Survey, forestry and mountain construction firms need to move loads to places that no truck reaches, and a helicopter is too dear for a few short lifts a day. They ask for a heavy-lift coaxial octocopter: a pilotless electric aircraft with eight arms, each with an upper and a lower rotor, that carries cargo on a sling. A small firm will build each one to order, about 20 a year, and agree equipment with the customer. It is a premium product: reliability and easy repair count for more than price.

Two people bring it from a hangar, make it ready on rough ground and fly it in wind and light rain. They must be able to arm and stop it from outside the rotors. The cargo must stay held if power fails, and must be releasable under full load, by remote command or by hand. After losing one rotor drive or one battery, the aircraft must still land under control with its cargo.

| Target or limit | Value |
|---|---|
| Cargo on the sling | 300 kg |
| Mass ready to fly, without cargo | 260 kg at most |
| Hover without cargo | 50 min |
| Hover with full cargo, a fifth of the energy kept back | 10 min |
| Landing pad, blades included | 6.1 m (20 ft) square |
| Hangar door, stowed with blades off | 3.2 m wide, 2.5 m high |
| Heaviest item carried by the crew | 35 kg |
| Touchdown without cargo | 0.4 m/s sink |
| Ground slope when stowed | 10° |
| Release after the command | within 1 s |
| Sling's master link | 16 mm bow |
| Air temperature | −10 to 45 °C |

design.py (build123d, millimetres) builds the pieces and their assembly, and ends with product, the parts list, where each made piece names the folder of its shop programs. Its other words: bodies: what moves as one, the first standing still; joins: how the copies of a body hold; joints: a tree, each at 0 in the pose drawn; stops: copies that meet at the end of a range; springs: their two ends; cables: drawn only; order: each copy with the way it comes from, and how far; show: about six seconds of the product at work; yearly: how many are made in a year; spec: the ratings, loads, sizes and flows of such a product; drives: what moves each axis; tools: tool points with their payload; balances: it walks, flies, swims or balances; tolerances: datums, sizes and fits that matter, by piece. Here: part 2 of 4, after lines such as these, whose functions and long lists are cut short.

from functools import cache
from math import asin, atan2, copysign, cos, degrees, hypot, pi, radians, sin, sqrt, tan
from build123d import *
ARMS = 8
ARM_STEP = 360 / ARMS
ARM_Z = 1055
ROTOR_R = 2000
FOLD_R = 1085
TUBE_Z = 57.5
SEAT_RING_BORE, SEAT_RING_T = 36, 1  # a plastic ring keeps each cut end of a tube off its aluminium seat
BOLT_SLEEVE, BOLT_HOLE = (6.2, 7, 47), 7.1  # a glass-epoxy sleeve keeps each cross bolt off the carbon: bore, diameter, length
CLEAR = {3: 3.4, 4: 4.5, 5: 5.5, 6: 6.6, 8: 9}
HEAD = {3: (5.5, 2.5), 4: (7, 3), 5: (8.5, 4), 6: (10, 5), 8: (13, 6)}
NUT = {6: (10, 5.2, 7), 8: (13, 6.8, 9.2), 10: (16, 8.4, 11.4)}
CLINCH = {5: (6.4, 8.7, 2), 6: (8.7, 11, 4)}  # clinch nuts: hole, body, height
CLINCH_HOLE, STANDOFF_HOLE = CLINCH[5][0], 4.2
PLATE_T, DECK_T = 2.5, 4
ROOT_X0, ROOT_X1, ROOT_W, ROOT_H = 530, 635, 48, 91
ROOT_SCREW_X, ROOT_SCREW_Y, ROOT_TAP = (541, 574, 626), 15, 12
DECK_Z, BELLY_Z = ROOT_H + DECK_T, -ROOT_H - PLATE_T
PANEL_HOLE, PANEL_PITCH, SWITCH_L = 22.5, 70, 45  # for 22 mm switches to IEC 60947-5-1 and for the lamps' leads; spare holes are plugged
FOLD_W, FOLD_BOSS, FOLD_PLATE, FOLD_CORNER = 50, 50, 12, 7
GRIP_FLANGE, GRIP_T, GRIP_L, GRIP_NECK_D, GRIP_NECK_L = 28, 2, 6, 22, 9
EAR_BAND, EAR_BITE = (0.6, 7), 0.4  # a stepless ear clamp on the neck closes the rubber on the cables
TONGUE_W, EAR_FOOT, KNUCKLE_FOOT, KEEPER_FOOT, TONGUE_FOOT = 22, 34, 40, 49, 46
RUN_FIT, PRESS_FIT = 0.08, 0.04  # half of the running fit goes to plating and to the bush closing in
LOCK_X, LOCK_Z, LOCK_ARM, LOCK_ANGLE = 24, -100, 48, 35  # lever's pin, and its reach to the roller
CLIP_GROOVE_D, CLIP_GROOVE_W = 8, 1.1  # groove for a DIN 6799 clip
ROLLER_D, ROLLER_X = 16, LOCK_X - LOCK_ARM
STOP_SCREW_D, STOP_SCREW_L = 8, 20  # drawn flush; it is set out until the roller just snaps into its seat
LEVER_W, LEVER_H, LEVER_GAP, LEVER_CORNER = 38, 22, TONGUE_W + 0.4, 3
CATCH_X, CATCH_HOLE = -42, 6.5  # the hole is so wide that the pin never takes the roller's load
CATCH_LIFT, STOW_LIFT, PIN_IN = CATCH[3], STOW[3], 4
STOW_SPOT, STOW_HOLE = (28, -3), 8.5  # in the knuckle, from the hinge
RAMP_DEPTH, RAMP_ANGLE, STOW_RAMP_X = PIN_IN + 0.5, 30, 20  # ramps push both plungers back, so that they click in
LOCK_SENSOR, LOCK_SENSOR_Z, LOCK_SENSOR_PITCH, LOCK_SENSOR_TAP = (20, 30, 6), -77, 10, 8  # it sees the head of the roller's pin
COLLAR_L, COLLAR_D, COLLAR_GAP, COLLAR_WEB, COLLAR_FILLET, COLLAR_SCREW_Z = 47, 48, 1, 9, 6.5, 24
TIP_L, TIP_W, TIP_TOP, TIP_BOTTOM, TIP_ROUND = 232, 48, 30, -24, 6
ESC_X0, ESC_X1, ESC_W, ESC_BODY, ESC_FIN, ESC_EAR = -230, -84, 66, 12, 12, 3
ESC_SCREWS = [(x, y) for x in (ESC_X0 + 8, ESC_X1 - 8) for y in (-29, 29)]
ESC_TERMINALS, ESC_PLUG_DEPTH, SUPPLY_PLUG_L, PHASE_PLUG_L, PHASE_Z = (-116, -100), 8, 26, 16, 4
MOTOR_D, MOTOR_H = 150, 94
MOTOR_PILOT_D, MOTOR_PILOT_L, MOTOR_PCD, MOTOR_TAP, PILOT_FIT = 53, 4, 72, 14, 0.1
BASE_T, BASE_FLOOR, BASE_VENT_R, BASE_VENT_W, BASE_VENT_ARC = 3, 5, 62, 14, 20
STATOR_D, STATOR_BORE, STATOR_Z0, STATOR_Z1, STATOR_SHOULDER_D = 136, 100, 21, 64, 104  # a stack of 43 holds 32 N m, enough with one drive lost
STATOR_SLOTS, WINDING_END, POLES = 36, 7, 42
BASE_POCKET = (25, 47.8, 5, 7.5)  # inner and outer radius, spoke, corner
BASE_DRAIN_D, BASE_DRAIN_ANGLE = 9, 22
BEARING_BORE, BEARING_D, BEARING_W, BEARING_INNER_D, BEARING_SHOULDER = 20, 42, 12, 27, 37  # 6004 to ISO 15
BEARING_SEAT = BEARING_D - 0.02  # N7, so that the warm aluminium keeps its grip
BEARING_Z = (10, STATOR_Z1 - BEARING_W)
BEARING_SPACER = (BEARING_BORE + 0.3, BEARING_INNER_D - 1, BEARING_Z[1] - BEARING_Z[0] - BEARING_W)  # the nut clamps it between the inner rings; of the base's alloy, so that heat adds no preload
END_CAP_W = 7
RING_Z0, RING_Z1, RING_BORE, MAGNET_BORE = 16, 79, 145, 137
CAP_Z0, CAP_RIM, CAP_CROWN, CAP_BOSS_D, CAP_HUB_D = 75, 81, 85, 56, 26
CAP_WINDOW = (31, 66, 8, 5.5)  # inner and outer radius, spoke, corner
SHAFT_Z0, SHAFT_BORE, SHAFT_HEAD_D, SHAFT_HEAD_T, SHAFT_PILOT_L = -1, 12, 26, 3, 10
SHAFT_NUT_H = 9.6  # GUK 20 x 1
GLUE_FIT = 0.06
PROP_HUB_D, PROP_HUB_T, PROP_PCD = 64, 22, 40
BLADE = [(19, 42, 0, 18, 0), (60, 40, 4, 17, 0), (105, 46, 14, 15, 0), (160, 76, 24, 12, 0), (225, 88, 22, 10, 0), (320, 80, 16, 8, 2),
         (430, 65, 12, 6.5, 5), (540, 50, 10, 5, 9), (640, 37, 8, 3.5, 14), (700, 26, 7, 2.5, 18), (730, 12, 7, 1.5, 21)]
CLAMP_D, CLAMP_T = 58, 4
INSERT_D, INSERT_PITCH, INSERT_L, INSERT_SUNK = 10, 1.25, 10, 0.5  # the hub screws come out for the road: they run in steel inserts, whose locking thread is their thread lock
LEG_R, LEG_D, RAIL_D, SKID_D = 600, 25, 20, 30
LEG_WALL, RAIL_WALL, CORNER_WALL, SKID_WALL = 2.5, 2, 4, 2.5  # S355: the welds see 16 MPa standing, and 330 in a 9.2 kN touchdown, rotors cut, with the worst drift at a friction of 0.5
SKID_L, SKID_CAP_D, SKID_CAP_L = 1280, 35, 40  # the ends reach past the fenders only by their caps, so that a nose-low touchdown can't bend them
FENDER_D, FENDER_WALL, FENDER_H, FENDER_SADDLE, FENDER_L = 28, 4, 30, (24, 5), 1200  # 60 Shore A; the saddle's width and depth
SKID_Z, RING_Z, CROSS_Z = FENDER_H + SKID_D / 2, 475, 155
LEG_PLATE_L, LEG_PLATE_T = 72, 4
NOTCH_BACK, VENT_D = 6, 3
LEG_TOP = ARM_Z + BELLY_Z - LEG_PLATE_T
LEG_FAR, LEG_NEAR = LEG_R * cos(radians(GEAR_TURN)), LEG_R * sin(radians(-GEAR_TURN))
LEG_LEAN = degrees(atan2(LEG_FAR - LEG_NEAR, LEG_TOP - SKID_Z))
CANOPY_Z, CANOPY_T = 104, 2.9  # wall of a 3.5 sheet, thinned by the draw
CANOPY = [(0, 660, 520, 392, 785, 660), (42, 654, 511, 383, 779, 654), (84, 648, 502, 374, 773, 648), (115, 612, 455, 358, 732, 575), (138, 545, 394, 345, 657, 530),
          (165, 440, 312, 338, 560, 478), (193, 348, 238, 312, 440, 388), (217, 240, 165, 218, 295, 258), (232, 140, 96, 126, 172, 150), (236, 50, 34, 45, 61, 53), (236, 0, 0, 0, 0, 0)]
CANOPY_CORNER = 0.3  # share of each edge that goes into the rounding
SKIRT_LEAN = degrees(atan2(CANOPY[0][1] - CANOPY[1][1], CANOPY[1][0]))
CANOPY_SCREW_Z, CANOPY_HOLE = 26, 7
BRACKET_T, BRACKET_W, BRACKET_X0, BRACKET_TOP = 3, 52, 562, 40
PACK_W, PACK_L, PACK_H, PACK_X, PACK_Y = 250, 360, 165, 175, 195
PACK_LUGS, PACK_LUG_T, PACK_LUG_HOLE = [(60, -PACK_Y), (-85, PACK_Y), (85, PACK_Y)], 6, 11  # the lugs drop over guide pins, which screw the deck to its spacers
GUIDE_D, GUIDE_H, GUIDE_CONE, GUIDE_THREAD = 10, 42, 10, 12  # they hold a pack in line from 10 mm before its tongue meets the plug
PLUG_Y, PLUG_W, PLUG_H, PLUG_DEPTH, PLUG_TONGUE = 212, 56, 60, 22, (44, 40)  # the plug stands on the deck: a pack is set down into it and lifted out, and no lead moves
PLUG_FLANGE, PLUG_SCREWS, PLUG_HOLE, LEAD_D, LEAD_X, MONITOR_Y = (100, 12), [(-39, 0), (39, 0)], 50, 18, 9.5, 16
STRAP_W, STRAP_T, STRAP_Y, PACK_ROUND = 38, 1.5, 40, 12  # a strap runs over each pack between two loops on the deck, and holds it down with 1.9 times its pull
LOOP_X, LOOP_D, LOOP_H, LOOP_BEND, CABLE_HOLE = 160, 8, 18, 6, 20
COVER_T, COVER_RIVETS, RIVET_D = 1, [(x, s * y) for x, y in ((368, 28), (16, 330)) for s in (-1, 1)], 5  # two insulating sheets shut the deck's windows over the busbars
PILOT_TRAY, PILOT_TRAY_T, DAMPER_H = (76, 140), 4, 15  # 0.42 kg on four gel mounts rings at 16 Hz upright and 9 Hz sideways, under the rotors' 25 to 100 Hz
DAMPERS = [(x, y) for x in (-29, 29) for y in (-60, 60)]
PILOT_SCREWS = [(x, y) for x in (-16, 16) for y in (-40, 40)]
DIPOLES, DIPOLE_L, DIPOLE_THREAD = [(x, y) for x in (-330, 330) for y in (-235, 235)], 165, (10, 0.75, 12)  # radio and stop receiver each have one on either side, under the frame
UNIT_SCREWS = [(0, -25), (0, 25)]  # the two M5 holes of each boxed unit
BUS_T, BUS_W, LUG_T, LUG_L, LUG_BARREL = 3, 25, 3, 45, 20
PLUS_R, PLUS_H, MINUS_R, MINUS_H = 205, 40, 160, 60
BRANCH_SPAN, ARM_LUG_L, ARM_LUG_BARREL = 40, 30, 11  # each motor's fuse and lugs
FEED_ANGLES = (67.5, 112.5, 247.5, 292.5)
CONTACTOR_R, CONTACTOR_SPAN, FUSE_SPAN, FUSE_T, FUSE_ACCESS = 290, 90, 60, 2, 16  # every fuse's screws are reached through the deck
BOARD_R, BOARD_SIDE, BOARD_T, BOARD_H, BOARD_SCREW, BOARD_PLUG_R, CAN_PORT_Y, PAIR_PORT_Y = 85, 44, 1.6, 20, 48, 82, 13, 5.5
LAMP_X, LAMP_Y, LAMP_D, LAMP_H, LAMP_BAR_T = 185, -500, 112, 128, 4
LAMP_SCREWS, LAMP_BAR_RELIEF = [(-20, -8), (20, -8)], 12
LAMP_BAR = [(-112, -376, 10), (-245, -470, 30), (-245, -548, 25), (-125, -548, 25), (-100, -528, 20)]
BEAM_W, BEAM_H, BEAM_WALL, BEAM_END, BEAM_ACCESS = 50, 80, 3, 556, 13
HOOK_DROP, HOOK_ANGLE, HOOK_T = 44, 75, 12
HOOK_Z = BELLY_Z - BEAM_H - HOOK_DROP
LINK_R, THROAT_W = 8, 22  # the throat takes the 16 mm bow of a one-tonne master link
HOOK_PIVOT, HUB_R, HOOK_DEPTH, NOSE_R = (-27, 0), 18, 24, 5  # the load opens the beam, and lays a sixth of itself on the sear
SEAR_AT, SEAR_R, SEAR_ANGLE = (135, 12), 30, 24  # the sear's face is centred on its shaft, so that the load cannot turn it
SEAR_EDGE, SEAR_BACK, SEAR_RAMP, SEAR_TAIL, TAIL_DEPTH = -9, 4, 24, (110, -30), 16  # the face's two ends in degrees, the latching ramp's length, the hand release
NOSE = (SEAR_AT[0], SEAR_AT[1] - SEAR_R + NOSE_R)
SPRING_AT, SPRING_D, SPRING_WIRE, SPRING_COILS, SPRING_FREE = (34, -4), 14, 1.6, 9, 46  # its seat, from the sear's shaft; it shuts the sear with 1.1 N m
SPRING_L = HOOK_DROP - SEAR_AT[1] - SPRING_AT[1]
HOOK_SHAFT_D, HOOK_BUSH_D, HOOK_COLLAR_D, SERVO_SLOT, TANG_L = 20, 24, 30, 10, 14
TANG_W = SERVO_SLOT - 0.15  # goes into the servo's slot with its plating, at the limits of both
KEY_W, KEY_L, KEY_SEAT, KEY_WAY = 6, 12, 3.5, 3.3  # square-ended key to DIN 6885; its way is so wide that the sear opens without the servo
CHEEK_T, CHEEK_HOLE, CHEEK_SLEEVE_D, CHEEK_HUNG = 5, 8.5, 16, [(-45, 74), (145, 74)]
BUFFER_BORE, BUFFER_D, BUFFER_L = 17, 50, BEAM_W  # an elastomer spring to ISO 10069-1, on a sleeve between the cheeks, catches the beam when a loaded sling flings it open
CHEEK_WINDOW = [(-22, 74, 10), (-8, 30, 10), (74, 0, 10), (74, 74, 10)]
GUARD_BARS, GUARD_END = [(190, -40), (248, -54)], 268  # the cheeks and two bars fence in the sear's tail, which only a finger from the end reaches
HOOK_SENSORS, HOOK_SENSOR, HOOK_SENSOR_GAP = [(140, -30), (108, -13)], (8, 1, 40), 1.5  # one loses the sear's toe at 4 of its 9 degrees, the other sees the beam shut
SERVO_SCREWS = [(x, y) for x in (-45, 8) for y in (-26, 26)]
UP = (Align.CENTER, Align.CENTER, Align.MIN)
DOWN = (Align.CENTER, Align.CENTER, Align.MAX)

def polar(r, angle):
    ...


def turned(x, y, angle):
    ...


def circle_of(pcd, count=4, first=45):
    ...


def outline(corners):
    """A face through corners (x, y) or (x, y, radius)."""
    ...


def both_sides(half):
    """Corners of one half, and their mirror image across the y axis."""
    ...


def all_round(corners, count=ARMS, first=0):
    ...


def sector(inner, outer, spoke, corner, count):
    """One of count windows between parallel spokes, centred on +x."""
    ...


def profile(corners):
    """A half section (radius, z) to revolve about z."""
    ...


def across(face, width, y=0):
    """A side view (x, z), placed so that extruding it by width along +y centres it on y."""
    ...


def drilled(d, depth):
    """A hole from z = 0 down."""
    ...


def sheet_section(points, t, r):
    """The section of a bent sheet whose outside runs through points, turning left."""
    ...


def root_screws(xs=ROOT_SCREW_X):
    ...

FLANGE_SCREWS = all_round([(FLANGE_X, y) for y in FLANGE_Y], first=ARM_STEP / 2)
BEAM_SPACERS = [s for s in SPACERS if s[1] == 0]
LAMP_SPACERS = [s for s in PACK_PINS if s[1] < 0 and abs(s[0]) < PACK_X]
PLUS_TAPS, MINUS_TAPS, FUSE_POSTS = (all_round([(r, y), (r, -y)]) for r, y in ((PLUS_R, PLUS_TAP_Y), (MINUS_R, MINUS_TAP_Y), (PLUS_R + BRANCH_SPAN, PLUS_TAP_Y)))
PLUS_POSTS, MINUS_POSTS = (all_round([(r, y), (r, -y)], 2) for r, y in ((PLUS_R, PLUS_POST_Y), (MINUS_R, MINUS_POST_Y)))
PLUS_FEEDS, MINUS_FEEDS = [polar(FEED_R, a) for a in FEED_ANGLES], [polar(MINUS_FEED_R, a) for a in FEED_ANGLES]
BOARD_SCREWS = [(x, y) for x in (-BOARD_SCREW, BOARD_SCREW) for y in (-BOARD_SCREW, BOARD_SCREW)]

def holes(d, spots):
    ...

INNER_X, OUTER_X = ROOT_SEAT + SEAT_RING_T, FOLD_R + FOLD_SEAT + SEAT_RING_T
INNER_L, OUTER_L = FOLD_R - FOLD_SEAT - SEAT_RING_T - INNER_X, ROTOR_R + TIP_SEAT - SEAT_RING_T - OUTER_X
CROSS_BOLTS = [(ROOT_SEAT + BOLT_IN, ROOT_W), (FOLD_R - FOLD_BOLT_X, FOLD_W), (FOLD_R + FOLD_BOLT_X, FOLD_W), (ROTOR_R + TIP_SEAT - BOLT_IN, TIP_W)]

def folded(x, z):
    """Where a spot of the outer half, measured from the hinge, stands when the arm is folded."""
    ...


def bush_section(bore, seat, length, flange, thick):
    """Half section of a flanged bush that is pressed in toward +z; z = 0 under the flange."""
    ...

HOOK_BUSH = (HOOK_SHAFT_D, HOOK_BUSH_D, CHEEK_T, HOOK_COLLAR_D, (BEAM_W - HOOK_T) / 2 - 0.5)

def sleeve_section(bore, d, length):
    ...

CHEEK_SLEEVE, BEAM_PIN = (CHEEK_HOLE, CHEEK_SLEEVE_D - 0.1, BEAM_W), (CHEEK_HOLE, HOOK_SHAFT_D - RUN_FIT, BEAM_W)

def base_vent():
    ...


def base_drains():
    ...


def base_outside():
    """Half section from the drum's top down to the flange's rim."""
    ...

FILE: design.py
def make_motor_base():
    r, pilot = BEARING_SEAT / 2, (MOTOR_PILOT_D - PILOT_FIT) / 2
    under = [(MOTOR_D / 2, 0), (pilot, 0), (pilot, 0.4 - MOTOR_PILOT_L), (pilot - 0.4, -MOTOR_PILOT_L), (r + 0.5, -MOTOR_PILOT_L), (r, 0.5 - MOTOR_PILOT_L)]
    seats = [(r, BEARING_Z[0] + BEARING_W), (BEARING_SHOULDER / 2, BEARING_Z[0] + BEARING_W), (BEARING_SHOULDER / 2, BEARING_Z[1]), (r, BEARING_Z[1]), (r, STATOR_Z1 - 0.5), (r + 0.5, STATOR_Z1)]
    pocket, vent = sector(*BASE_POCKET, 4), base_vent()
    with BuildPart() as part:
        revolve(profile(base_outside() + under + seats), Axis.Z)
        extrude([Pos(0, 0, BASE_FLOOR) * Rot(0, 0, 45 + 90 * k) * pocket for k in range(4)], STATOR_Z1, dir=(0, 0, 1), mode=Mode.SUBTRACT)
        extrude([Rot(0, 0, 45 * k) * vent for k in range(8)], BASE_T, dir=(0, 0, 1), mode=Mode.SUBTRACT)
        with Locations((0, 0, BASE_FLOOR)):
            with Locations(*circle_of(MOTOR_PCD)):
                drilled(CLEAR[6], BASE_FLOOR)
            with Locations(*base_drains()):
                drilled(BASE_DRAIN_D, BASE_FLOOR)
    return part.part


def cap_under():
    """Half section from the hub's face out to the rim."""
    spigot = (RING_BORE - GLUE_FIT) / 2
    return [(CAP_HUB_D / 2, STATOR_Z1), (CAP_HUB_D / 2, CAP_Z0 - 3), (CAP_HUB_D / 2 + 3, CAP_Z0), (spigot - 0.5, CAP_Z0), (spigot, CAP_Z0 + 0.5), (spigot, RING_Z1), (MOTOR_D / 2, RING_Z1)]


def cap_top():
    """Half section from the propeller's seat out to the rim."""
    return [(CAP_BOSS_D / 2, MOTOR_H), (CAP_BOSS_D / 2, CAP_CROWN + 2), (CAP_BOSS_D / 2 + 2, CAP_CROWN), (MOTOR_D / 2, CAP_RIM)]


def make_rotor_cap():
    r, recess = BEARING_BORE / 2, SHAFT_HEAD_D / 2 + 0.5
    bore = [(recess, MOTOR_H), (recess, MOTOR_H - SHAFT_HEAD_T), (r + 0.6, MOTOR_H - SHAFT_HEAD_T), (r, MOTOR_H - SHAFT_HEAD_T - 0.6), (r, STATOR_Z1)]
    window = sector(*CAP_WINDOW, 8)
    with BuildPart() as part:
        revolve(profile(cap_under() + cap_top()[::-1] + bore), Axis.Z)
        extrude([Pos(0, 0, CAP_Z0) * Rot(0, 0, 45 * k) * window for k in range(8)], MOTOR_H, dir=(0, 0, 1), mode=Mode.SUBTRACT)
        with Locations(*[(x, y, MOTOR_H) for x, y in circle_of(PROP_PCD)]):
            drilled(INSERT_D, MOTOR_H - CAP_Z0)
    return part.part


SHAFT_HEAD_Z = (MOTOR_H - SHAFT_HEAD_T, MOTOR_H - 0.3)
SHAFT_RELIEF = (BEARING_Z[0] - 0.5, 2, 18.4)  # from, width, diameter: after the M20 x 1 thread


def shaft_lower():
    """Half section from the threaded end up to the head."""
    r = BEARING_BORE / 2
    return [(r - 0.8, SHAFT_Z0), (r, SHAFT_Z0 + 0.8), (r, STATOR_Z1 + 1), (r + PRESS_FIT / 2, STATOR_Z1 + 2), (r + PRESS_FIT / 2, SHAFT_HEAD_Z[0]), (SHAFT_HEAD_D / 2, SHAFT_HEAD_Z[0])]


def shaft_upper():
    """Half section from the propeller's pilot down to the head."""
    r, top = (BEARING_BORE - 0.1) / 2, MOTOR_H + SHAFT_PILOT_L
    return [(r - 1, top), (r, top - 1), (r, SHAFT_HEAD_Z[1]), (SHAFT_HEAD_D / 2, SHAFT_HEAD_Z[1])]


def make_rotor_shaft():
    z, width, d = SHAFT_RELIEF
    with BuildPart() as part:
        revolve(profile([(SHAFT_BORE / 2, SHAFT_Z0), *shaft_lower(), *shaft_upper()[::-1], (SHAFT_BORE / 2, MOTOR_H + SHAFT_PILOT_L)]), Axis.Z)
        revolve(profile([(d / 2, z), (BEARING_BORE, z), (BEARING_BORE, z + width), (d / 2, z + width)]), Axis.Z, mode=Mode.SUBTRACT)
    return part.part


def make_bearing_spacer():
    with BuildPart() as part:
        revolve(profile(sleeve_section(*BEARING_SPACER)), Axis.Z)
    return part.part


def make_clamp_plate():
    """It also shuts the hollow shaft against rain."""
    with BuildPart() as part:
        with BuildSketch():
            Circle(CLAMP_D / 2)
            holes(CLEAR[6], circle_of(PROP_PCD))
        extrude(amount=CLAMP_T)
    return part.part


def make_stator():
    """Bought: the wound stator of a frameless kit."""
    yoke, tip, stack = STATOR_BORE / 2 + 5, STATOR_D / 2, STATOR_Z1 - STATOR_Z0
    with BuildPart() as part:
        with BuildSketch(Plane.XY.offset(STATOR_Z0)):
            Circle(yoke + 0.5)
            with PolarLocations(tip - 1.2, STATOR_SLOTS):
                Rectangle(2, 9.5)
            Circle(STATOR_BORE / 2, mode=Mode.SUBTRACT)
        extrude(amount=stack)
        with PolarLocations((yoke + tip - 1.5) / 2, STATOR_SLOTS):
            with Locations((0, 0, STATOR_Z0 + stack / 2)):
                Box(tip - 1.5 - yoke, 8.4, stack + 2 * WINDING_END)
    return part.part


def make_magnet_ring():
    """Bought: the kit's steel ring with its magnets."""
    with BuildPart() as part:
        add(ring(RING_BORE, MOTOR_D, RING_Z1 - RING_Z0, RING_Z0))
        with PolarLocations(MAGNET_BORE / 2 + 2.25, POLES):
            with Locations((0, 0, (STATOR_Z0 + STATOR_Z1) / 2)):
                Box(4.5, 8.5, STATOR_Z1 - STATOR_Z0)
    return part.part


def blade_section(r, chord, angle, thick, rise, hand):
    """A cambered section at radius r; hand is 1 for a blade that runs anticlockwise seen from above."""
    root, points = max(0, 1 - r / 160), []
    for k in range(12):
        s = (1 + cos(pi * k / 6)) / 2
        half = thick / 2 * sin(pi * k / 6) * (1 + (1 - root) * 0.6 * (0.5 - s))
        y, z = turned(chord * (0.35 + 0.15 * root - s), half + (1 - root) * 0.16 * chord * s * (1 - s), angle)
        points.append((r, hand * y, z + rise))
    back, face = points[:7], points[6:] + points[:1]
    nose = Vector(points[7]) - Vector(points[5])
    tail = Vector(points[1]) - Vector(points[11])
    return Face(Wire([Edge.make_spline(side, [a / 2, b / 2], parameters=list(range(7)), scale=False) for side, a, b in ((back, tail, nose), (face, nose, tail))]))


def propeller(hand):
    """Bought: a one-piece carbon propeller."""
    with BuildPart() as blade:
        loft([blade_section(*row, hand) for row in BLADE])
    with BuildPart() as part:
        Cylinder(PROP_HUB_D / 2, PROP_HUB_T)
        with PolarLocations(0, 2):
            add(blade.part)
        with Locations((0, 0, PROP_HUB_T / 2)):
            drilled(BEARING_BORE, PROP_HUB_T)
            with Locations(*circle_of(PROP_PCD)):
                drilled(CLEAR[6], PROP_HUB_T)
    return part.part


def make_controller():
    """Bought: a potted motor controller in a finned case; its block with the two sockets hangs into the housing's trough."""
    length, middle = ESC_X1 - ESC_X0, (ESC_X0 + ESC_X1) / 2
    with BuildPart() as part:
        with BuildSketch():
            with Locations((middle, 0)):
                RectangleRounded(length, ESC_W, 4)
        extrude(amount=ESC_BODY)
        with Locations((middle, 0, ESC_BODY)):
            with GridLocations(0, 7, 1, 10):
                Box(length - 8, 2, ESC_FIN, align=UP)
        with Locations(*[(x, y, ESC_EAR) for x, y in ESC_SCREWS]):
            Box(17, 12, ESC_BODY + ESC_FIN, align=UP, mode=Mode.SUBTRACT)
            drilled(CLEAR[4], ESC_EAR)
        with Locations((sum(ESC_TERMINALS) / 2, 0, 0)):
            Box(ESC_TERMINALS[1] - ESC_TERMINALS[0], 34, TIP_TOP + 16, align=DOWN)
        with Locations((sum(ESC_TERMINALS) / 2, 0, -TIP_TOP)):
            Box(ESC_TERMINALS[1] - ESC_TERMINALS[0] + 2 * ESC_PLUG_DEPTH, 26, 24)
    return part.part


def make_arm_plug(length):
    """Bought: a plug for one of the controller's sockets; z = 0 on the block."""
    with BuildPart() as part:
        with BuildSketch():
            RectangleRounded(32, 32, 3)
        extrude(amount=length)
        Box(24 - PRESS_FIT, 26 - PRESS_FIT, ESC_PLUG_DEPTH, align=UP, mode=Mode.SUBTRACT)
    return part.part


# ================================================================ landing frame
def slant_x(z):
    """How far out a slanted leg stands at height z."""
    return LEG_FAR - (z - SKID_Z) * tan(radians(LEG_LEAN))


def notched_tube(d, wall, length, notches, vents=(), start=NOTCH_BACK, end=NOTCH_BACK, mitre=0):
    """A tube along x between the axes of the tubes that it is welded to; a notch is (x, direction, diameter)."""
    with BuildPart() as part:
        with BuildSketch(Plane.YZ.offset(start)):
            Circle(d / 2)
            Circle(d / 2 - wall, mode=Mode.SUBTRACT)
        extrude(amount=length - start - end + d * bool(mitre))
        if mitre:
            split(bisect_by=Plane((length, 0, 0), z_dir=(-cos(radians(mitre)), 0, sin(radians(mitre)))))
        with Locations(*[(x, 0, -d / 2) for x in vents]) if vents else Locations():
            if vents:
                Cylinder(VENT_D / 2, d / 2, align=UP, mode=Mode.SUBTRACT)
        for x, way, size in notches:
            with Locations(Plane((x, 0, 0), z_dir=way)):
                Cylinder(size / 2, 4 * d, mode=Mode.SUBTRACT)
    return part.part


def rail_between(low, high, wall=RAIL_WALL):
    """d, wall, length, notches and vent of a level rail whose ends meet legs of these directions."""
    return lambda length: (RAIL_D, wall, length, [(0, low, LEG_D), (length, high, LEG_D)], [length / 2])


LEAN_SIN, LEAN_COS = sin(radians(LEG_LEAN)), cos(radians(LEG_LEAN))
CORNER_RUN = (slant_x(RING_Z) - LEG_FAR, LEG_FAR - LEG_NEAR)
CORNER_ANGLE = degrees(atan2(CORNER_RUN[1], CORNER_RUN[0]))
CORNER_LEAN = turned(-LEAN_SIN, 0, -CORNER_ANGLE)
GEAR_TUBES = {
    "upright leg": (LEG_D, LEG_WALL, LEG_TOP - SKID_Z, [(0, (0, 1, 0), SKID_D)], [2 * LEG_D], NOTCH_BACK, 0),
    "slanted leg": (LEG_D, LEG_WALL, (LEG_TOP - SKID_Z) / LEAN_COS, [(0, (0, 1, 0), SKID_D)], [2 * LEG_D], NOTCH_BACK, 0, LEG_LEAN),
    "side rail": rail_between((0, 0, 1), (0, 0, 1))(2 * LEG_NEAR),
    "end rail": rail_between((LEAN_SIN, 0, LEAN_COS), (-LEAN_SIN, 0, LEAN_COS))(2 * slant_x(RING_Z)),
    "cross rail": rail_between((LEAN_SIN, 0, LEAN_COS), (-LEAN_SIN, 0, LEAN_COS))(2 * slant_x(CROSS_Z)),
    "right corner rail": rail_between((0, 0, 1), (*CORNER_LEAN, LEAN_COS), CORNER_WALL)(hypot(*CORNER_RUN)),
    "left corner rail": rail_between((0, 0, 1), (CORNER_LEAN[0], -CORNER_LEAN[1], LEAN_COS), CORNER_WALL)(hypot(*CORNER_RUN)),
    "skid": (SKID_D, SKID_WALL, SKID_L, [], [], 0, 0),
}


def make_upright_leg():
    return notched_tube(*GEAR_TUBES["upright leg"])


def make_slanted_leg():
    return notched_tube(*GEAR_TUBES["slanted leg"])


def make_side_rail():
    return notched_tube(*GEAR_TUBES["side rail"])


def make_end_rail():
    return notched_tube(*GEAR_TUBES["end rail"])


def make_cross_rail():
    return notched_tube(*GEAR_TUBES["cross rail"])


def make_right_corner_rail():
    return notched_tube(*GEAR_TUBES["right corner rail"])


def make_left_corner_rail():
    with BuildPart() as part:
        add(mirror(make_right_corner_rail(), Plane.XZ, mode=Mode.PRIVATE))
    return part.part


def make_skid():
    return notched_tube(*GEAR_TUBES["skid"])


def fender_section():
    """About the skid's axis, in (y, z): a round hollow under a saddle."""
    (width, depth), middle = FENDER_SADDLE, FENDER_D / 2 - SKID_Z
    with BuildSketch() as section:
        with Locations((0, middle)):
            Circle(FENDER_D / 2)
            Rectangle(width, depth - SKID_D / 2 - middle, align=(Align.CENTER, Align.MIN))
            Circle(FENDER_D / 2 - FENDER_WALL, mode=Mode.SUBTRACT)
        Circle(SKID_D / 2, mode=Mode.SUBTRACT)
    return section.face()


def make_skid_fender():
    with BuildPart() as part:
        extrude(Plane.YZ * fender_section(), FENDER_L / 2, both=True)
    return part.part


def make_leg_plate():
    with BuildPart() as part:
        with BuildSketch():
            RectangleRounded(LEG_PLATE_L, ROOT_W + 2, 6)
            holes(CLEAR[6] + 0.4, [(x - LEG_R, y) for x, y in root_screws(ROOT_SCREW_X[1:])])
        extrude(amount=LEG_PLATE_T)
    return part.part


# ================================================================ canopy
def canopy_corners(z, wing, span, hood, nose, tail):
    """A level section's corners: the hood from nose to tail, a wing on each side, and a spine on the tail."""
    out = wing - hood
    half = [(0.42 * hood, -nose), (0.92 * hood, -0.91 * nose), (hood, -span), (hood + 0.68 * out, -0.78 * span), (wing, -0.2 * span), (wing, 0.36 * span),
            (hood + 0.56 * out, 0.68 * span), (hood, 0.94 * span), (0.88 * hood, 0.88 * tail), (0.62 * hood, 0.91 * tail), (0.5 * hood, tail)]
    return [Vector(x, y, z) for x, y in both_sides(half)]


def canopy_ring(row, before, after, wall):
    """A level section with rounded corners, one wall inside the skin that runs from the row before to the row after."""
    spots, rise = canopy_corners(*row), [b - a for a, b in zip(canopy_corners(*before), canopy_corners(*after))]
    normals = [Vector(0, 0, 1).cross((b - a).normalized()) for a, b in zip(spots, spots[1:] + spots[:1])]
    slopes = [atan2(a.Z, n.dot(a + b) / 2) for n, a, b in zip(normals, rise, rise[1:] + rise[:1])]
    drop = wall * cos(sum(slopes) / len(slopes))
    insets = [(wall - drop * cos(s)) / sin(s) for s in slopes]
    for k, (m, n) in enumerate(zip(normals[-1:] + normals, normals)):
        spots[k] += (m + n) * ((insets[k - 1] + insets[k]) / 2 / (1 + m.dot(n))) + (m - n) * ((insets[k - 1] - insets[k]) / 2 / (1.05 - m.dot(n))) - Vector(0, 0, drop)
    edges = []
    for a, b, c in zip(spots, spots[1:] + spots[:1], spots[2:] + spots[:2]):
        start, end = b + (a - b) * CANOPY_CORNER, b + (c - b) * CANOPY_CORNER
        edges += [Edge.make_line(a + (b - a) * CANOPY_CORNER, start), Edge.make_bezier(start, b, end)]
    return Face(Wire(edges))


def fair(four, t):
    """A row on the cubic B-spline of four rows."""
    weights = (1 - t) ** 3, 4 - 6 * t ** 2 + 3 * t ** 3, 4 - 6 * (1 - t) ** 2 + 3 * (1 - t) ** 3, t ** 3
    return [sum(w * v for w, v in zip(weights, column)) / 6 for column in zip(*four)]

@cache
def canopy_body(wall=0.0, below=0.0):
    """The canopy's outside, or with wall the room inside it; below carries its skirt on under the rim. The dome's rows lie on a fair curve that the table steers."""
    rows = [fair(CANOPY[k:k + 4], step / 4) for k in range(len(CANOPY) - 3) for step in range(4)] + [fair(CANOPY[-4:], 1)]
    rim = canopy_ring([a - (b - a) * below / CANOPY[1][0] for a, b in zip(*CANOPY[:2])], *CANOPY[:2], wall)
    rings = [canopy_ring(*three, wall) for three in zip(rows, CANOPY[:1] + rows, rows[1:] + rows[-1:])]
    with BuildPart() as part:
        loft([rim, rings[0]], ruled=True)
        loft(rings)
    return part.part


CANOPY_FIXINGS = [(0, CANOPY[0][1]), (90, CANOPY[0][5]), (180, CANOPY[0][1]), (270, CANOPY[0][4])]


def skirt_screw(reach, inside=0.0):
    """Where a bracket's screw meets the skirt, from its rim's level, z out of the skirt."""
    return Pos(reach - CANOPY_SCREW_Z * tan(radians(SKIRT_LEAN)), 0, CANOPY_SCREW_Z) * Rot(0, 90 - SKIRT_LEAN, 0) * Pos(0, 0, -inside)


def make_canopy():
    outside, room = canopy_body(), canopy_body(CANOPY_T, 5)
    with BuildPart() as part:
        add(outside)
        add(room, mode=Mode.SUBTRACT)
        with Locations(*[Rot(0, 0, a) * skirt_screw(reach, -1) for a, reach in CANOPY_FIXINGS]):
            drilled(CANOPY_HOLE, CANOPY_T + 2)
    return part.part


def bracket_line(reach):
    """The bracket's outside in (x, z), from the canopy rim's level."""
    at = lambda z: (reach - CANOPY_T / cos(radians(SKIRT_LEAN)) - z * tan(radians(SKIRT_LEAN)), z)
    return [(BRACKET_X0, DECK_Z - CANOPY_Z), at(DECK_Z - CANOPY_Z), at(BRACKET_TOP)]


def canopy_bracket(reach):
    with BuildPart() as part:
        extrude(across(sheet_section(bracket_line(reach), BRACKET_T, BRACKET_T + 1), BRACKET_W), BRACKET_W, dir=(0, 1, 0))
        with Locations(*[(x, y, DECK_Z - CANOPY_Z + BRACKET_T) for x, y in root_screws(ROOT_SCREW_X[1:])]):
            drilled(CLEAR[6], BRACKET_T)
        with Locations(skirt_screw(reach, CANOPY_T)):
            drilled(CLINCH_HOLE, BRACKET_T)
    return part.part


def make_side_bracket():
    return canopy_bracket(CANOPY[0][1])


def make_nose_bracket():
    return canopy_bracket(CANOPY[0][4])


# ================================================================ busbars, board and lamp bar
def busbar(apothem, taps, spots, ears=()):
    with BuildPart() as part:
        with BuildSketch() as flat:
            RegularPolygon(apothem + BUS_W / 2, ARMS, major_radius=False, rotation=ARM_STEP / 2)
            for angle in ears:
                with Locations(Rot(0, 0, angle) * Pos(apothem, 0)):
                    Rectangle(CONTACTOR_R - CONTACTOR_SPAN / 2 + 12 - apothem, 32, align=(Align.MIN, Align.CENTER))
            RegularPolygon(apothem - BUS_W / 2, ARMS, major_radius=False, rotation=ARM_STEP / 2, mode=Mode.SUBTRACT)
            fillet(flat.vertices(), 5)
            holes(CLINCH[6][0], taps)
            holes(CLEAR[8], spots)
        extrude(amount=BUS_T)
    return part.part


def make_plus_busbar():
    return busbar(PLUS_R, PLUS_TAPS, PLUS_POSTS + [polar(CONTACTOR_R - CONTACTOR_SPAN / 2, a) for a in FEED_ANGLES], FEED_ANGLES)


def make_minus_busbar():
    return busbar(MINUS_R, MINUS_TAPS, MINUS_POSTS + MINUS_FEEDS)


def board_corners():
    return all_round([(BOARD_R, -BOARD_SIDE / 2), (BOARD_R, BOARD_SIDE / 2)])


def make_safety_board():
    with BuildPart() as part:
        with BuildSketch():
            add(outline(board_corners()))
            holes(3.2, BOARD_SCREWS)
        extrude(amount=BOARD_T)
    return part.part


def make_autopilot_tray():
    with BuildPart() as part:
        with BuildSketch():
            RectangleRounded(*PILOT_TRAY, 8)
            holes(CLEAR[4], DAMPERS)
            holes(CLEAR[3], PILOT_SCREWS)
        extrude(amount=PILOT_TRAY_T)
    return part.part


def make_lamp_bar():
    with BuildPart() as part:
        with BuildSketch():
            add(outline(both_sides(LAMP_BAR)))
            with Locations((0, -455)):
                RectangleRounded(140, 90, 20, mode=Mode.SUBTRACT)
            holes(CLEAR[6], LAMP_SPACERS)
            holes(LAMP_BAR_RELIEF, sorted(FLANGE_SCREWS, key=lambda spot: spot[1])[:4])
            holes(CABLE_HOLE, [(-LAMP_X, LAMP_Y), (LAMP_X, LAMP_Y)])
            holes(CLEAR[5], [(s * LAMP_X + x, LAMP_Y + y) for s in (1, -1) for x, y in LAMP_SCREWS])
        extrude(amount=LAMP_BAR_T)
    return part.part


# ================================================================ cross-member and hook
BEAM_SLEEVES = [(x, y + HOOK_Z - BELLY_Z) for x, y in CHEEK_HUNG]
SPRING_X = SEAR_AT[0] + SPRING_AT[0]
HOOK_BACK = -LINK_R - HOOK_DEPTH
HOOK_STOP = tuple(a + b for a, b in zip(HOOK_PIVOT, turned(HUB_R + 4, HOOK_BACK - BUFFER_D / 2, -HOOK_ANGLE)))
CHEEK_SLEEVES = CHEEK_HUNG + [HOOK_STOP] + GUARD_BARS
CHEEK_BOLTS = CHEEK_SLEEVES + [HOOK_PIVOT]
BEAM_SCREWS = [(s * x, y) for s in (1, -1) for x, y in root_screws(ROOT_SCREW_X[:1])]


def make_cross_member():
    """Origin in the middle of its top face."""
    with BuildPart() as part:
        with BuildSketch(Plane.YZ):
            with Locations((0, -BEAM_H / 2)):
                Rectangle(BEAM_W, BEAM_H)
                Rectangle(BEAM_W - 2 * BEAM_WALL, BEAM_H - 2 * BEAM_WALL, mode=Mode.SUBTRACT)
        extrude(amount=BEAM_END, both=True)
        extrude(across(outline(both_sides([(BEAM_END - BEAM_H, -BEAM_H), (BEAM_END, 0)])), BEAM_W), BEAM_W, dir=(0, 1, 0), mode=Mode.INTERSECT)
        with Locations(*BEAM_SCREWS, *BEAM_SPACERS):
            drilled(CLEAR[6] + 0.4, BEAM_WALL)
        with Locations(*[(x, y, BEAM_WALL - BEAM_H) for x, y in BEAM_SPACERS]):
            drilled(BEAM_ACCESS, BEAM_WALL)
        with Locations(*[Pos(x, BEAM_W / 2, z) * Rot(-90, 0, 0) for x, z in BEAM_SLEEVES]):
            drilled(CHEEK_SLEEVE_D, BEAM_W)
        with Locations((SPRING_X, 0, BEAM_WALL - BEAM_H)):
            drilled(6, BEAM_WALL)
    return part.part


def make_hook_cheek():
    (left, high), (right, _), (x, low), throat, (toe_x, toe_y), (_, bar) = *CHEEK_HUNG, HOOK_STOP, THROAT_W / 2, HOOK_SENSORS[0], GUARD_BARS[1]
    corners = [(left - 18, high + 15, 14), (x - 14, low - 14, 13), (x + 16, low - 14, 13), (-throat, -14, 15), (-throat, throat, throat), (throat, throat, throat), (throat, -14, 4), (60, -14, 20),
               (toe_x - 10, toe_y - 16, 20), (GUARD_END, bar - 18, 16), (GUARD_END, HOOK_DROP + 6, 14), (right + 40, HOOK_DROP + 6, 20), (right + 12, high + 15, 14)]
    with BuildPart() as part:
        with BuildSketch():
            add(outline(corners))
            add(outline(CHEEK_WINDOW), mode=Mode.SUBTRACT)
            holes(HOOK_BUSH_D, [SEAR_AT])
            holes(CHEEK_HOLE, CHEEK_BOLTS + HOOK_SENSORS)
            with Locations(SEAR_AT):
                holes(CLEAR[5], SERVO_SCREWS)
        extrude(amount=CHEEK_T)
    return part.part


def make_cheek_sleeve():
    with BuildPart() as part:
        revolve(profile(sleeve_section(*CHEEK_SLEEVE)), Axis.Z)
    return part.part


def make_beam_pin():
    with BuildPart() as part:
        revolve(profile(sleeve_section(*BEAM_PIN)), Axis.Z)
    return part.part


@cache
def hook_side():
    """The load beam: a hub, a level top on which the link lies, and a round nose, relieved behind, that rests on the sear."""
    (x, y), (u, _), relief = NOSE, HOOK_PIVOT, 15
    chin = x + NOSE_R, y - NOSE_R / cos(radians(relief)) - NOSE_R * tan(radians(relief))
    neck = chin[0] - 16, chin[1] + 16 * tan(radians(relief))
    (dx, dy), slope = polar(HUB_R, 215), tan(radians(35))
    with BuildSketch() as side:
        add(outline([(u + dx, dy), (u + dx + (dy - HOOK_BACK) * slope, HOOK_BACK, 20), (LINK_R, HOOK_BACK, 40), (*neck, 10), (*chin, NOSE_R), (chin[0], -LINK_R, NOSE_R), (u, -LINK_R)]))
        with Locations(HOOK_PIVOT):
            Circle(HUB_R)
        fillet([v for v in side.vertices() if abs(v.Y + LINK_R) < 1e-6 and v.X < 0], LINK_R)
    return side.face()


def make_cargo_hook():
    with BuildPart() as part:
        extrude(hook_side(), HOOK_T, dir=(0, 0, 1))
        with Locations((*HOOK_PIVOT, HOOK_T)):
            drilled(HOOK_BUSH_D, HOOK_T)
    return part.part


@cache
def sear_side():
    """About its shaft: a hub, a finger with a ramp under it, and a tail that bears the spring and is the hand release."""
    edge, (x, y), (u, v) = polar(SEAR_R, SEAR_EDGE - 90), SPRING_AT, SEAR_TAIL
    toe = tuple(a + b for a, b in zip(edge, polar(SEAR_RAMP, RAMP_ANGLE - 90)))
    with BuildSketch() as side:
        add(outline([(0, 0), (0, -HUB_R), polar(SEAR_R - 2, -92), (edge[0] - 1, edge[1] + sqrt(3)), (*toe, 4), (20, toe[1] + 6, 10), (22, y - TAIL_DEPTH, 8), (x + 12, y - TAIL_DEPTH, 30),
                     (u - 4, v - 10, 5), (u, v, 5), (x + 12, y, 10), (0, y)]))
        Circle(HUB_R)
        with BuildLine(mode=Mode.PRIVATE) as middle:
            CenterArc((0, 0), (HUB_R + SEAR_R) / 2, -140, 50 + SEAR_BACK)
        SlotArc(middle.edge(), SEAR_R - HUB_R, mode=Mode.SUBTRACT)
        fillet([p for p in side.vertices() if abs(p.Y - y) < 1e-6 and p.X < HUB_R], 6)
        fillet(side.vertices().sort_by_distance((*edge, 0))[0], 0.3)
    return side.face()


SEAR_KEYWAYS = (-90, -90 - SEAR_ANGLE)


def make_sear():
    with BuildPart() as part:
        extrude(sear_side(), HOOK_T, dir=(0, 0, 1))
        with Locations((0, 0, HOOK_T)):
            drilled(HOOK_SHAFT_D, HOOK_T)
        with Locations(*[Rot(0, 0, angle) for angle in SEAR_KEYWAYS]):
            Box(HOOK_SHAFT_D / 2 + KEY_WAY, KEY_W, HOOK_T, align=(Align.MIN, Align.CENTER, Align.MIN), mode=Mode.SUBTRACT)
        with Locations(Pos(*SPRING_AT, HOOK_T / 2) * Rot(-90, 0, 0)):
            drilled(6, TAIL_DEPTH)
    return part.part


def make_sear_spring():
    return ring(SPRING_D - 2 * SPRING_WIRE, SPRING_D, SPRING_L)


def make_hook_bush():
    with BuildPart() as part:
        revolve(profile(bush_section(*HOOK_BUSH)), Axis.Z)
    return part.part


HOOK_SHAFT_END = BEAM_W / 2 + CHEEK_T + 1


def make_hook_shaft():
    """Along z; the tang at +z enters the servo."""
    r, end = (HOOK_SHAFT_D - RUN_FIT) / 2, HOOK_SHAFT_END
    with BuildPart() as part:
        revolve(profile([(0, -end), (r - 0.5, -end), (r, 0.5 - end), (r, end + TANG_L - 0.5), (r - 0.5, end + TANG_L), (0, end + TANG_L)]), Axis.Z)
        with Locations(*[(0, s * (TANG_W + r) / 2, end) for s in (1, -1)]):
            Box(HOOK_SHAFT_D, r, TANG_L, align=UP, mode=Mode.SUBTRACT)
        with BuildSketch(Plane.XZ.offset(KEY_SEAT - HOOK_SHAFT_D / 2)):
            SlotCenterToCenter(KEY_L, KEY_W, rotation=90)
        extrude(amount=-KEY_SEAT, mode=Mode.SUBTRACT)
    return part.part


# ================================================================ bought parts
def ring(bore, d, height, z=0):
    with BuildPart() as part:
        revolve(profile([(bore / 2, z), (d / 2, z), (d / 2, z + height), (bore / 2, z + height)]), Axis.Z)
    return part.part


def hexagon(flats, height, z=0, mode=Mode.ADD):
    extrude(Pos(0, 0, z) * outline(circle_of(flats / cos(pi / 6), 6, 0)), height, dir=(0, 0, 1), mode=mode)


@cache
def cap_screw(d, length):
    with BuildPart() as part:
        Cylinder(HEAD[d][0] / 2, d, align=UP)
        Cylinder(d / 2, length, align=DOWN)
        extrude(Pos(0, 0, d) * outline(circle_of(HEAD[d][1] / cos(pi / 6), 6, 0)), 0.55 * d, dir=(0, 0, -1), mode=Mode.SUBTRACT)
    return part.part


def button_screw(length):
    with BuildPart() as part:
        revolve(profile([(0, -length), (2.5, -length), (2.5, 0), (4.75, 0), (4.75, 0.4), (3.8, 2, 3), (2, 2.75), (0, 2.75)]), Axis.Z)
        extrude(Pos(0, 0, 2.75) * outline(circle_of(3.5, 6, 0)), 1.6, dir=(0, 0, -1), mode=Mode.SUBTRACT)
    return part.part


def make_stop_screw():
    with BuildPart() as part:
        Cylinder(STOP_SCREW_D / 2, STOP_SCREW_L, align=DOWN)
        hexagon(4, 5, -5, Mode.SUBTRACT)
    return part.part


def plain_nut(d, flats, height):
    with BuildPart() as part:
        hexagon(flats, height)
        Cylinder(d / 2, height, align=UP, mode=Mode.SUBTRACT)
    return part.part


def make_ear_clamp():
    """As it is crimped, with its ear toward +x."""
    (t, width), r = EAR_BAND, GRIP_NECK_D / 2 - EAR_BITE
    with BuildPart() as part:
        with BuildSketch():
            Circle(r + t)
            with Locations((r + 1.5, 0)):
                RectangleRounded(4, 7, 1)
            Circle(r, mode=Mode.SUBTRACT)
        extrude(amount=width / 2, both=True)
    return part.part


def make_thumb_screw():
    with BuildPart() as part:
        revolve(profile([(0, -10), (2.5, -10), (2.5, 0), (7, 0), (7, 2), (9, 2), (9, 7, 1), (0, 7)]), Axis.Z)
    return part.part


@cache
def locknut(d):
    flats, low, height = NUT[d]
    with BuildPart() as part:
        extrude(outline(circle_of(flats / cos(pi / 6), 6, 0)), low)
        Cylinder(0.47 * flats, height, align=UP)
        Cylinder(d / 2, height, align=UP, mode=Mode.SUBTRACT)
    return part.part


def make_clinch_nut(d):
    hole, body, height = CLINCH[d]
    with BuildPart() as part:
        revolve(profile([(d / 2, -0.9), (hole / 2, -0.9), (hole / 2, 0), (body / 2, 0), (body / 2, height), (d / 2, height)]), Axis.Z)
    return part.part


def make_end_cap():
    r = BEARING_D / 2
    with BuildPart() as part:
        revolve(profile([(0, 0), (r, 0), (r, END_CAP_W - 1), (r - 0.5, END_CAP_W), (r - 2, END_CAP_W), (r - 2, 1.5), (0, 1.5)]), Axis.Z)
    return part.part


def make_e_clip():
    with BuildPart() as part:
        add(ring(CLIP_GROOVE_D, 16, 1))
        Box(8, 6.6, 1, align=(Align.MIN, Align.CENTER, Align.MIN), mode=Mode.SUBTRACT)
    return part.part


def make_bearing_nut():
    with BuildPart() as part:
        revolve(profile([(10, 0), (16, 0), (16, SHAFT_NUT_H - 1.7), (13, SHAFT_NUT_H), (10, SHAFT_NUT_H)]), Axis.Z)
        with PolarLocations(16, 4):
            Box(4, 4, SHAFT_NUT_H, align=UP, mode=Mode.SUBTRACT)
    return part.part


def plunger_body(thread, length, pin, lift):
    """An indexing plunger's body; z = 0 on the face that it is screwed into."""
    r, top = pin / 2 + 0.05, lift + 13
    with BuildPart() as part:
        hexagon(thread + 2, 5)
        revolve(profile([(0, -length), (thread / 2, -length), (thread / 2, 0), (thread / 2 + 0.9, 0), (thread / 2 + 0.9, top), (0, top)]), Axis.Z)
        revolve(profile([(0, -length), (r, -length), (r, 4), (r + 0.75, 4), (r + 0.75, 9 + lift), (r, 9 + lift), (r, top), (0, top)]), Axis.Z, mode=Mode.SUBTRACT)
    return part.part


def plunger_pin(thread, length, pin, lift, width):
    """Its pin and knob; width is that of the fork in whose cheek it stands."""
    r, tip, top, neck = pin / 2, (TONGUE_W - width) / 2 - PIN_IN, lift + 13, thread / 2 + 1
    with BuildPart() as part:
        revolve(profile([(0, tip), (r - 1, tip), (r, tip + tan(radians(RAMP_ANGLE))), (r, 7), (r + 0.7, 7), (r + 0.7, 9), (r, 9), (r, top), (neck, top), (neck, top + 5),
                         (neck + 4, top + 7), (neck + 4, top + 12, 2), (0, top + 12)]), Axis.Z)
    return part.part


def make_lock_sensor():
    """z = 0 on the boss, y up, the origin between its screws."""
    with BuildPart() as part:
        with Locations((0, 4.5 - LOCK_SENSOR[1] / 2)):
            Box(*LOCK_SENSOR, align=UP)
        with Locations(*[(s * LOCK_SENSOR_PITCH / 2, 0, LOCK_SENSOR[2]) for s in (-1, 1)]):
            drilled(CLEAR[3], LOCK_SENSOR[2])
    return part.part


def make_skid_cap():
    r = SKID_CAP_D / 2
    with BuildPart() as part:
        revolve(profile([(0, 0), (SKID_D / 2 - 0.5, 0), (SKID_D / 2 - 0.5, 4 - SKID_CAP_L), (r, 4 - SKID_CAP_L), (r, 4, 4), (0, 4)]), Axis.Z)
    return part.part


def make_strap():
    """About its pack's origin: from loop to loop over the pack, with the cam buckle on top."""
    low, top, (x, z) = LOOP_H - COVER_T, PACK_H + STRAP_T, (PACK_W / 2 - PACK_ROUND, PACK_H - PACK_ROUND)
    lean = atan2(LOOP_X - x, z - low) - asin((PACK_ROUND + STRAP_T) / hypot(LOOP_X - x, z - low))
    with BuildSketch() as band:
        add(sheet_section(both_sides([(LOOP_X, low), (LOOP_X - (top - low) * tan(lean), top)]), STRAP_T, PACK_ROUND))
        with Locations((-LOOP_X, low), (LOOP_X, low)):
            Circle(LOOP_D / 2 + STRAP_T)
            Circle(LOOP_D / 2, mode=Mode.SUBTRACT)
    with BuildPart() as part:
        extrude(across(band.face(), STRAP_W, STRAP_Y), STRAP_W, dir=(0, 1, 0))
        with Locations((0, STRAP_Y, PACK_H)):
            Box(56, STRAP_W + 10, 12, align=UP)
    return part.part


def make_strap_loop():
    """A bow of round bar along y, tapped in both feet."""
    (_, near), (_, far) = UNIT_SCREWS
    with BuildPart() as part:
        with BuildLine(Plane.YZ) as bow:
            FilletPolyline((near, 0), (near, LOOP_H), (far, LOOP_H), (far, 0), radius=LOOP_BEND)
        with BuildSketch():
            with Locations((0, near)):
                Circle(LOOP_D / 2)
        sweep(path=bow.wire())
        with Locations(*[Pos(x, y) * Rot(180, 0, 0) for x, y in UNIT_SCREWS]):
            drilled(5, 11)
    return part.part


def make_guide_pin():
    """With two flats for a spanner under its cone."""
    r, shank = GUIDE_D / 2, GUIDE_H - GUIDE_CONE
    with BuildPart() as part:
        revolve(profile([(0, -GUIDE_THREAD), (3, -GUIDE_THREAD), (3, 0), (r, 0), (r, shank), (1.5, GUIDE_H), (0, GUIDE_H)]), Axis.Z)
        with Locations(*[(s * r, 0, shank - 6) for s in (-1, 1)]):
            Box(2, GUIDE_D, GUIDE_CONE + 6, align=UP, mode=Mode.SUBTRACT)
    return part.part


def make_push_rivet():
    """z = 0 under its head; the barbs of its split shank catch under the deck."""
    r, under = RIVET_D / 2, -COVER_T - DECK_T
    with BuildPart() as part:
        revolve(profile([(0, under - 4), (r - 0.7, under - 4), (r + 0.4, under), (r - 0.05, under), (r - 0.05, 0), (6, 0), (6, 1.5, 1), (0, 1.5)]), Axis.Z)
        Box(2.4, RIVET_D + 1, 4 - under, align=DOWN, mode=Mode.SUBTRACT)
    return part.part


def make_pack():
    """Its nose carries the tongue with the contacts, which points down and floats 1 mm."""
    with BuildPart() as part:
        Box(PACK_W, PACK_L, PACK_H, align=UP)
        fillet(part.edges(), PACK_ROUND)
        with Locations(*[(x, y * (1 - 10 / PACK_Y), 0) for x, y in PACK_LUGS]):
            Box(26, 38, PACK_LUG_T, align=UP)
        with Locations(*[(x, y, PACK_LUG_T) for x, y in PACK_LUGS]):
            drilled(PACK_LUG_HOLE, PACK_LUG_T)
        with Locations((0, PLUG_Y + PLUG_W / 2, PLUG_H)):
            Box(PLUG_W, PLUG_Y + PLUG_W / 2 - PACK_L / 2, 40, align=(Align.CENTER, Align.MAX, Align.MIN))
        with Locations((0, PLUG_Y, PLUG_H)):
            Box(*PLUG_TONGUE, PLUG_DEPTH, align=DOWN)
        with Locations((0, 0, PACK_H)):
            with GridLocations(0, 220, 1, 2):
                Box(120, 36, 20, align=DOWN, mode=Mode.SUBTRACT)
    return part.part


def make_pack_plug():
    """z = 0 on the deck, through which its tail leads the cables."""
    (length, thick), tail = PLUG_FLANGE, DECK_T + 6
    with BuildPart() as part:
        for width, height in ((length, thick), (PLUG_W, PLUG_H)):
            with BuildSketch():
                RectangleRounded(width, PLUG_W, 5)
            extrude(amount=height)
        Cylinder(PLUG_HOLE / 2 - 0.5, tail, align=DOWN)
        with Locations((0, 0, PLUG_H)):
            Box(*[side - PRESS_FIT for side in PLUG_TONGUE], PLUG_DEPTH, align=DOWN, mode=Mode.SUBTRACT)
        chamfer(part.faces().sort_by(Axis.Z)[-1].inner_wires()[0].edges(), 2)
        for x, y, d in ((-LEAD_X, 0, LEAD_D), (LEAD_X, 0, LEAD_D), (0, MONITOR_Y, 4)):
            with Locations((x, y, PLUG_H / 2)):
                drilled(d + 0.5, PLUG_H / 2 + tail)
        with Locations(*[Pos(x, y) * Rot(180, 0, 0) for x, y in PLUG_SCREWS]):
            drilled(5, 11)
    return part.part


def make_grommet(hole, t, bore):
    """Without a bore it is a blind plug."""
    r, lip = hole / 2, 0.55 * hole + 0.5
    with BuildPart() as part:
        revolve(profile([(bore / 2, -2), (r, -2), (lip, -0.5), (lip, 0), (r, 0), (r, t), (lip, t), (lip, t + 2), (bore / 2, t + 2)]), Axis.Z)
    return part.part


def post(d, height, thread, depth):
    """An insulator or a rubber damper, tapped at both ends."""
    with BuildPart() as part:
        revolve(profile([(0, 0), (d / 2, 0), (d / 2, height / 4), (0.42 * d, height / 2), (d / 2, 0.75 * height), (d / 2, height), (0, height)]), Axis.Z)
        with Locations(Pos(0, 0, height), Rot(180, 0, 0)):
            drilled(thread, depth)
    return part.part


def make_lug():
    """A crimp lug whose barrel points along +x."""
    with BuildPart() as part:
        with BuildSketch():
            with Locations((6, 0)):
                RectangleRounded(34, 22, 6)
            Circle(4.25, mode=Mode.SUBTRACT)
        extrude(amount=LUG_T)
        with BuildSketch(Plane.YZ.offset(16)):
            with Locations((0, LUG_BARREL / 2)):
                RectangleRounded(22, LUG_BARREL, 6)
        extrude(amount=LUG_L - 16)
    return part.part


def make_arm_lug():
    with BuildPart() as part:
        with BuildSketch():
            with Locations((4, 0)):
                RectangleRounded(22, 14, 4)
            Circle(3.25, mode=Mode.SUBTRACT)
        extrude(amount=LUG_T)
        with BuildSketch(Plane.YZ.offset(11)):
            with Locations((0, ARM_LUG_BARREL / 2)):
                RectangleRounded(14, ARM_LUG_BARREL, 3)
        extrude(amount=ARM_LUG_L - 11)
    return part.part


def make_angled_lug():
    with BuildPart() as part:
        with BuildSketch():
            with Locations((15, 0)):
                RectangleRounded(52, 22, 6)
            Circle(4.25, mode=Mode.SUBTRACT)
        extrude(amount=LUG_T)
        with Locations((30, 0, 0)):
            Cylinder(LUG_BARREL / 2 + 0.5, 30, align=UP)
    return part.part


def boxed(length, width, height):
    """A bought unit in a plain case, with two tapped holes in its base."""
    with BuildPart() as part:
        with BuildSketch():
            RectangleRounded(length, width, 6)
        extrude(amount=height)
        with Locations(*[Pos(x, y) * Rot(180, 0, 0) for x, y in UNIT_SCREWS]):
            drilled(5, 11)
    return part.part


def make_contactor():
    with BuildPart() as part:
        add(boxed(56, 62, 16))
        with Locations((0, 0, 16)):
            Cylinder(27, 44, align=UP)
        with Locations((0, 0, PLUS_H)):
            Box(CONTACTOR_SPAN + 22, 24, 18, align=DOWN)
            with GridLocations(CONTACTOR_SPAN, 0, 2, 1):
                drilled(8, 16)
    return part.part


def make_fuse():
    with BuildPart() as part:
        with BuildSketch():
            RectangleRounded(FUSE_SPAN + 22, 22, 4)
            holes(CLEAR[8], [(-FUSE_SPAN / 2, 0), (FUSE_SPAN / 2, 0)])
        extrude(amount=FUSE_T)
        Box(30, 24, 10)
    return part.part


def make_branch_fuse():
    """Origin under its inner hole."""
    with BuildPart() as part:
        with BuildSketch():
            with Locations((BRANCH_SPAN / 2, 0)):
                RectangleRounded(BRANCH_SPAN + 16, 16, 3)
            holes(CLEAR[6], [(0, 0), (BRANCH_SPAN, 0)])
        extrude(amount=FUSE_T)
        with Locations((BRANCH_SPAN / 2, 0)):
            Box(22, 18, 14, align=UP)
    return part.part


def make_converter():
    with BuildPart() as part:
        add(boxed(110, 70, 22))
        with Locations((0, 0, 22)):
            with GridLocations(0, 8, 1, 8):
                Box(100, 2, 10, align=UP)
    return part.part


def make_camera():
    with BuildPart() as part:
        add(boxed(50, 66, 36))
        with Locations((0, 0, 36)):
            Cylinder(16, 22, align=UP)
    return part.part


def make_dipole():
    """z = 0 on the plate, through which its stud with the coaxial socket passes."""
    d, _, length = DIPOLE_THREAD
    with BuildPart() as part:
        hexagon(16, 6)
        revolve(profile([(0, -length), (d / 2, -length), (d / 2, 0), (7, 0), (7, 30), (4.5, DIPOLE_L, 3), (0, DIPOLE_L)]), Axis.Z)
    return part.part


def make_autopilot():
    with BuildPart() as part:
        Box(44.3, 94.5, 17.3, align=UP)
        Box(38, 38, 31, align=UP)
        with Locations(*[Pos(x, y) * Rot(180, 0, 0) for x, y in PILOT_SCREWS]):
            drilled(3, 8)
    return part.part


def make_antenna():
    with BuildPart() as part:
        revolve(profile([(0, 0), (14, 0), (14, 18), (6, 24), (6, 100), (38, 104), (38, 122, 10), (0, 126)]), Axis.Z)
        with Locations(Rot(180, 0, 0)):
            drilled(6, 12)
    return part.part


def make_lamp():
    r = LAMP_D / 2
    with BuildPart() as part:
        revolve(profile([(0, 0), (r, 0), (r, -0.45 * LAMP_H, 30), (0.62 * r, -LAMP_H, 28), (0, -LAMP_H)]), Axis.Z)
        with Locations(*LAMP_SCREWS):
            drilled(5, 11)
    return part.part


def make_switch(head_d, head_h):
    """A 22 mm panel switch; z = 0 on the panel's face."""
    with BuildPart() as part:
        revolve(profile([(0, -SWITCH_L), (10, -SWITCH_L), (10, -12), (11, -12), (11, 0), (15, 0), (15, 8), (9, 10), (head_d / 2, 14), (head_d / 2, head_h, 5), (0, head_h)]), Axis.Z)
    return part.part


def make_servo():
    """z = 0 on the cheek, the origin on its output."""
    with BuildPart() as part:
        with BuildSketch():
            with Locations((-42, 0)):
                RectangleRounded(122, 68, 8)
        extrude(amount=42)
        Cylinder(14.1, 24, align=UP, mode=Mode.SUBTRACT)
        with Locations(*[Pos(x, y) * Rot(180, 0, 0) for x, y in SERVO_SCREWS]):
            drilled(5, 10)
    return part.part


def make_servo_output():
    with BuildPart() as part:
        with Locations((0, 0, 1.5)):
            Cylinder(14, 22.4, align=UP)
        Box(HOOK_SHAFT_D + 0.2, SERVO_SLOT, TANG_L + 2, align=UP, mode=Mode.SUBTRACT)
    return part.part


def make_key():
    with BuildPart() as part:
        Box(KEY_W, KEY_W, KEY_L, align=(Align.CENTER, Align.MIN, Align.CENTER))
    return part.part


def make_hook_sensor():
    """z = 0 on its sensing face."""
    with BuildPart() as part:
        Cylinder(HOOK_SENSOR[0] / 2, HOOK_SENSOR[2], align=UP)
    return part.part


def make_load_sensor():
    with BuildPart() as part:
        Box(50, 24, 10, align=DOWN)
    return part.part


# ================================================================ places
FLIP = Rot(180, 0, 0)
TO_Y = Rot(-90, 0, 0)  # a piece's z along +y
FROM_Y = Rot(90, 0, 0)  # a piece's z along -y, its y upward
CENTRE = Pos(0, 0, ARM_Z)
FLOOR, BELLY, DECK = (CENTRE * Pos(0, 0, z) for z in (-ROOT_H, BELLY_Z, DECK_Z))
AT_ARM = [CENTRE * Rot(0, 0, ARM_STEP * k) for k in range(ARMS)]
AT_WEB = [arm * Rot(0, 0, ARM_STEP / 2) for arm in AT_ARM]
AT_FOLD = [arm * Pos(FOLD_R, 0, 0) for arm in AT_ARM]
AT_STOP = [fold * Rot(0, -90, 0) for fold in AT_FOLD]
AT_TUBE = [arm * level for arm in AT_ARM for level in (Pos(0, 0, TUBE_Z), FLIP * Pos(0, 0, TUBE_Z))]
AT_TIP = [tube * Pos(ROTOR_R, 0, 0) for tube in AT_TUBE]
AT_MOTOR = [tip * Pos(0, 0, TIP_TOP) for tip in AT_TIP]
AT_PROP = [motor * Pos(0, 0, MOTOR_H + PROP_HUB_T / 2) * Rot(0, 0, 90) for motor in AT_MOTOR]
AT_COLLAR = [arm * Pos(ROTOR_R - TIP_L - COLLAR_L / 2, 0, 0) * side for arm in AT_ARM for side in (Pos(), FLIP)]

AT_LOCK_PIN = [fold * Pos(x, -LEVER_W / 2, LOCK_Z) * TO_Y for fold in AT_FOLD for x in (LOCK_X, ROLLER_X)]
AT_CATCH = [fold * Pos(CATCH_X, LEVER_W / 2, LOCK_Z) * TO_Y for fold in AT_FOLD]
AT_STOW = [fold * FROM_Y * Pos(*folded(*STOW_SPOT), FOLD_W / 2) for fold in AT_FOLD]
AT_LOCK_SENSOR = [fold * Pos(ROLLER_X, -FOLD_W / 2, LOCK_SENSOR_Z) * FROM_Y for fold in AT_FOLD]
AT_BOLT = [arm * Pos(x, -width / 2, z) * FROM_Y for arm in AT_ARM for x, width in CROSS_BOLTS for z in (TUBE_Z, -TUBE_Z)]
AT_NUT = [arm * Pos(x, width / 2, z) * TO_Y for arm in AT_ARM for x, width in CROSS_BOLTS for z in (TUBE_Z, -TUBE_Z)]
AT_SLEEVE = [arm * Pos(x, -BOLT_SLEEVE[2] / 2, z) * TO_Y for arm in AT_ARM for x, _ in CROSS_BOLTS for z in (TUBE_Z, -TUBE_Z)]
AT_SEAT = [tube * Pos(x, 0, 0) * Rot(0, 90, 0) for x in (INNER_X - SEAT_RING_T, INNER_X + INNER_L, OUTER_X - SEAT_RING_T, OUTER_X + OUTER_L) for tube in AT_TUBE]
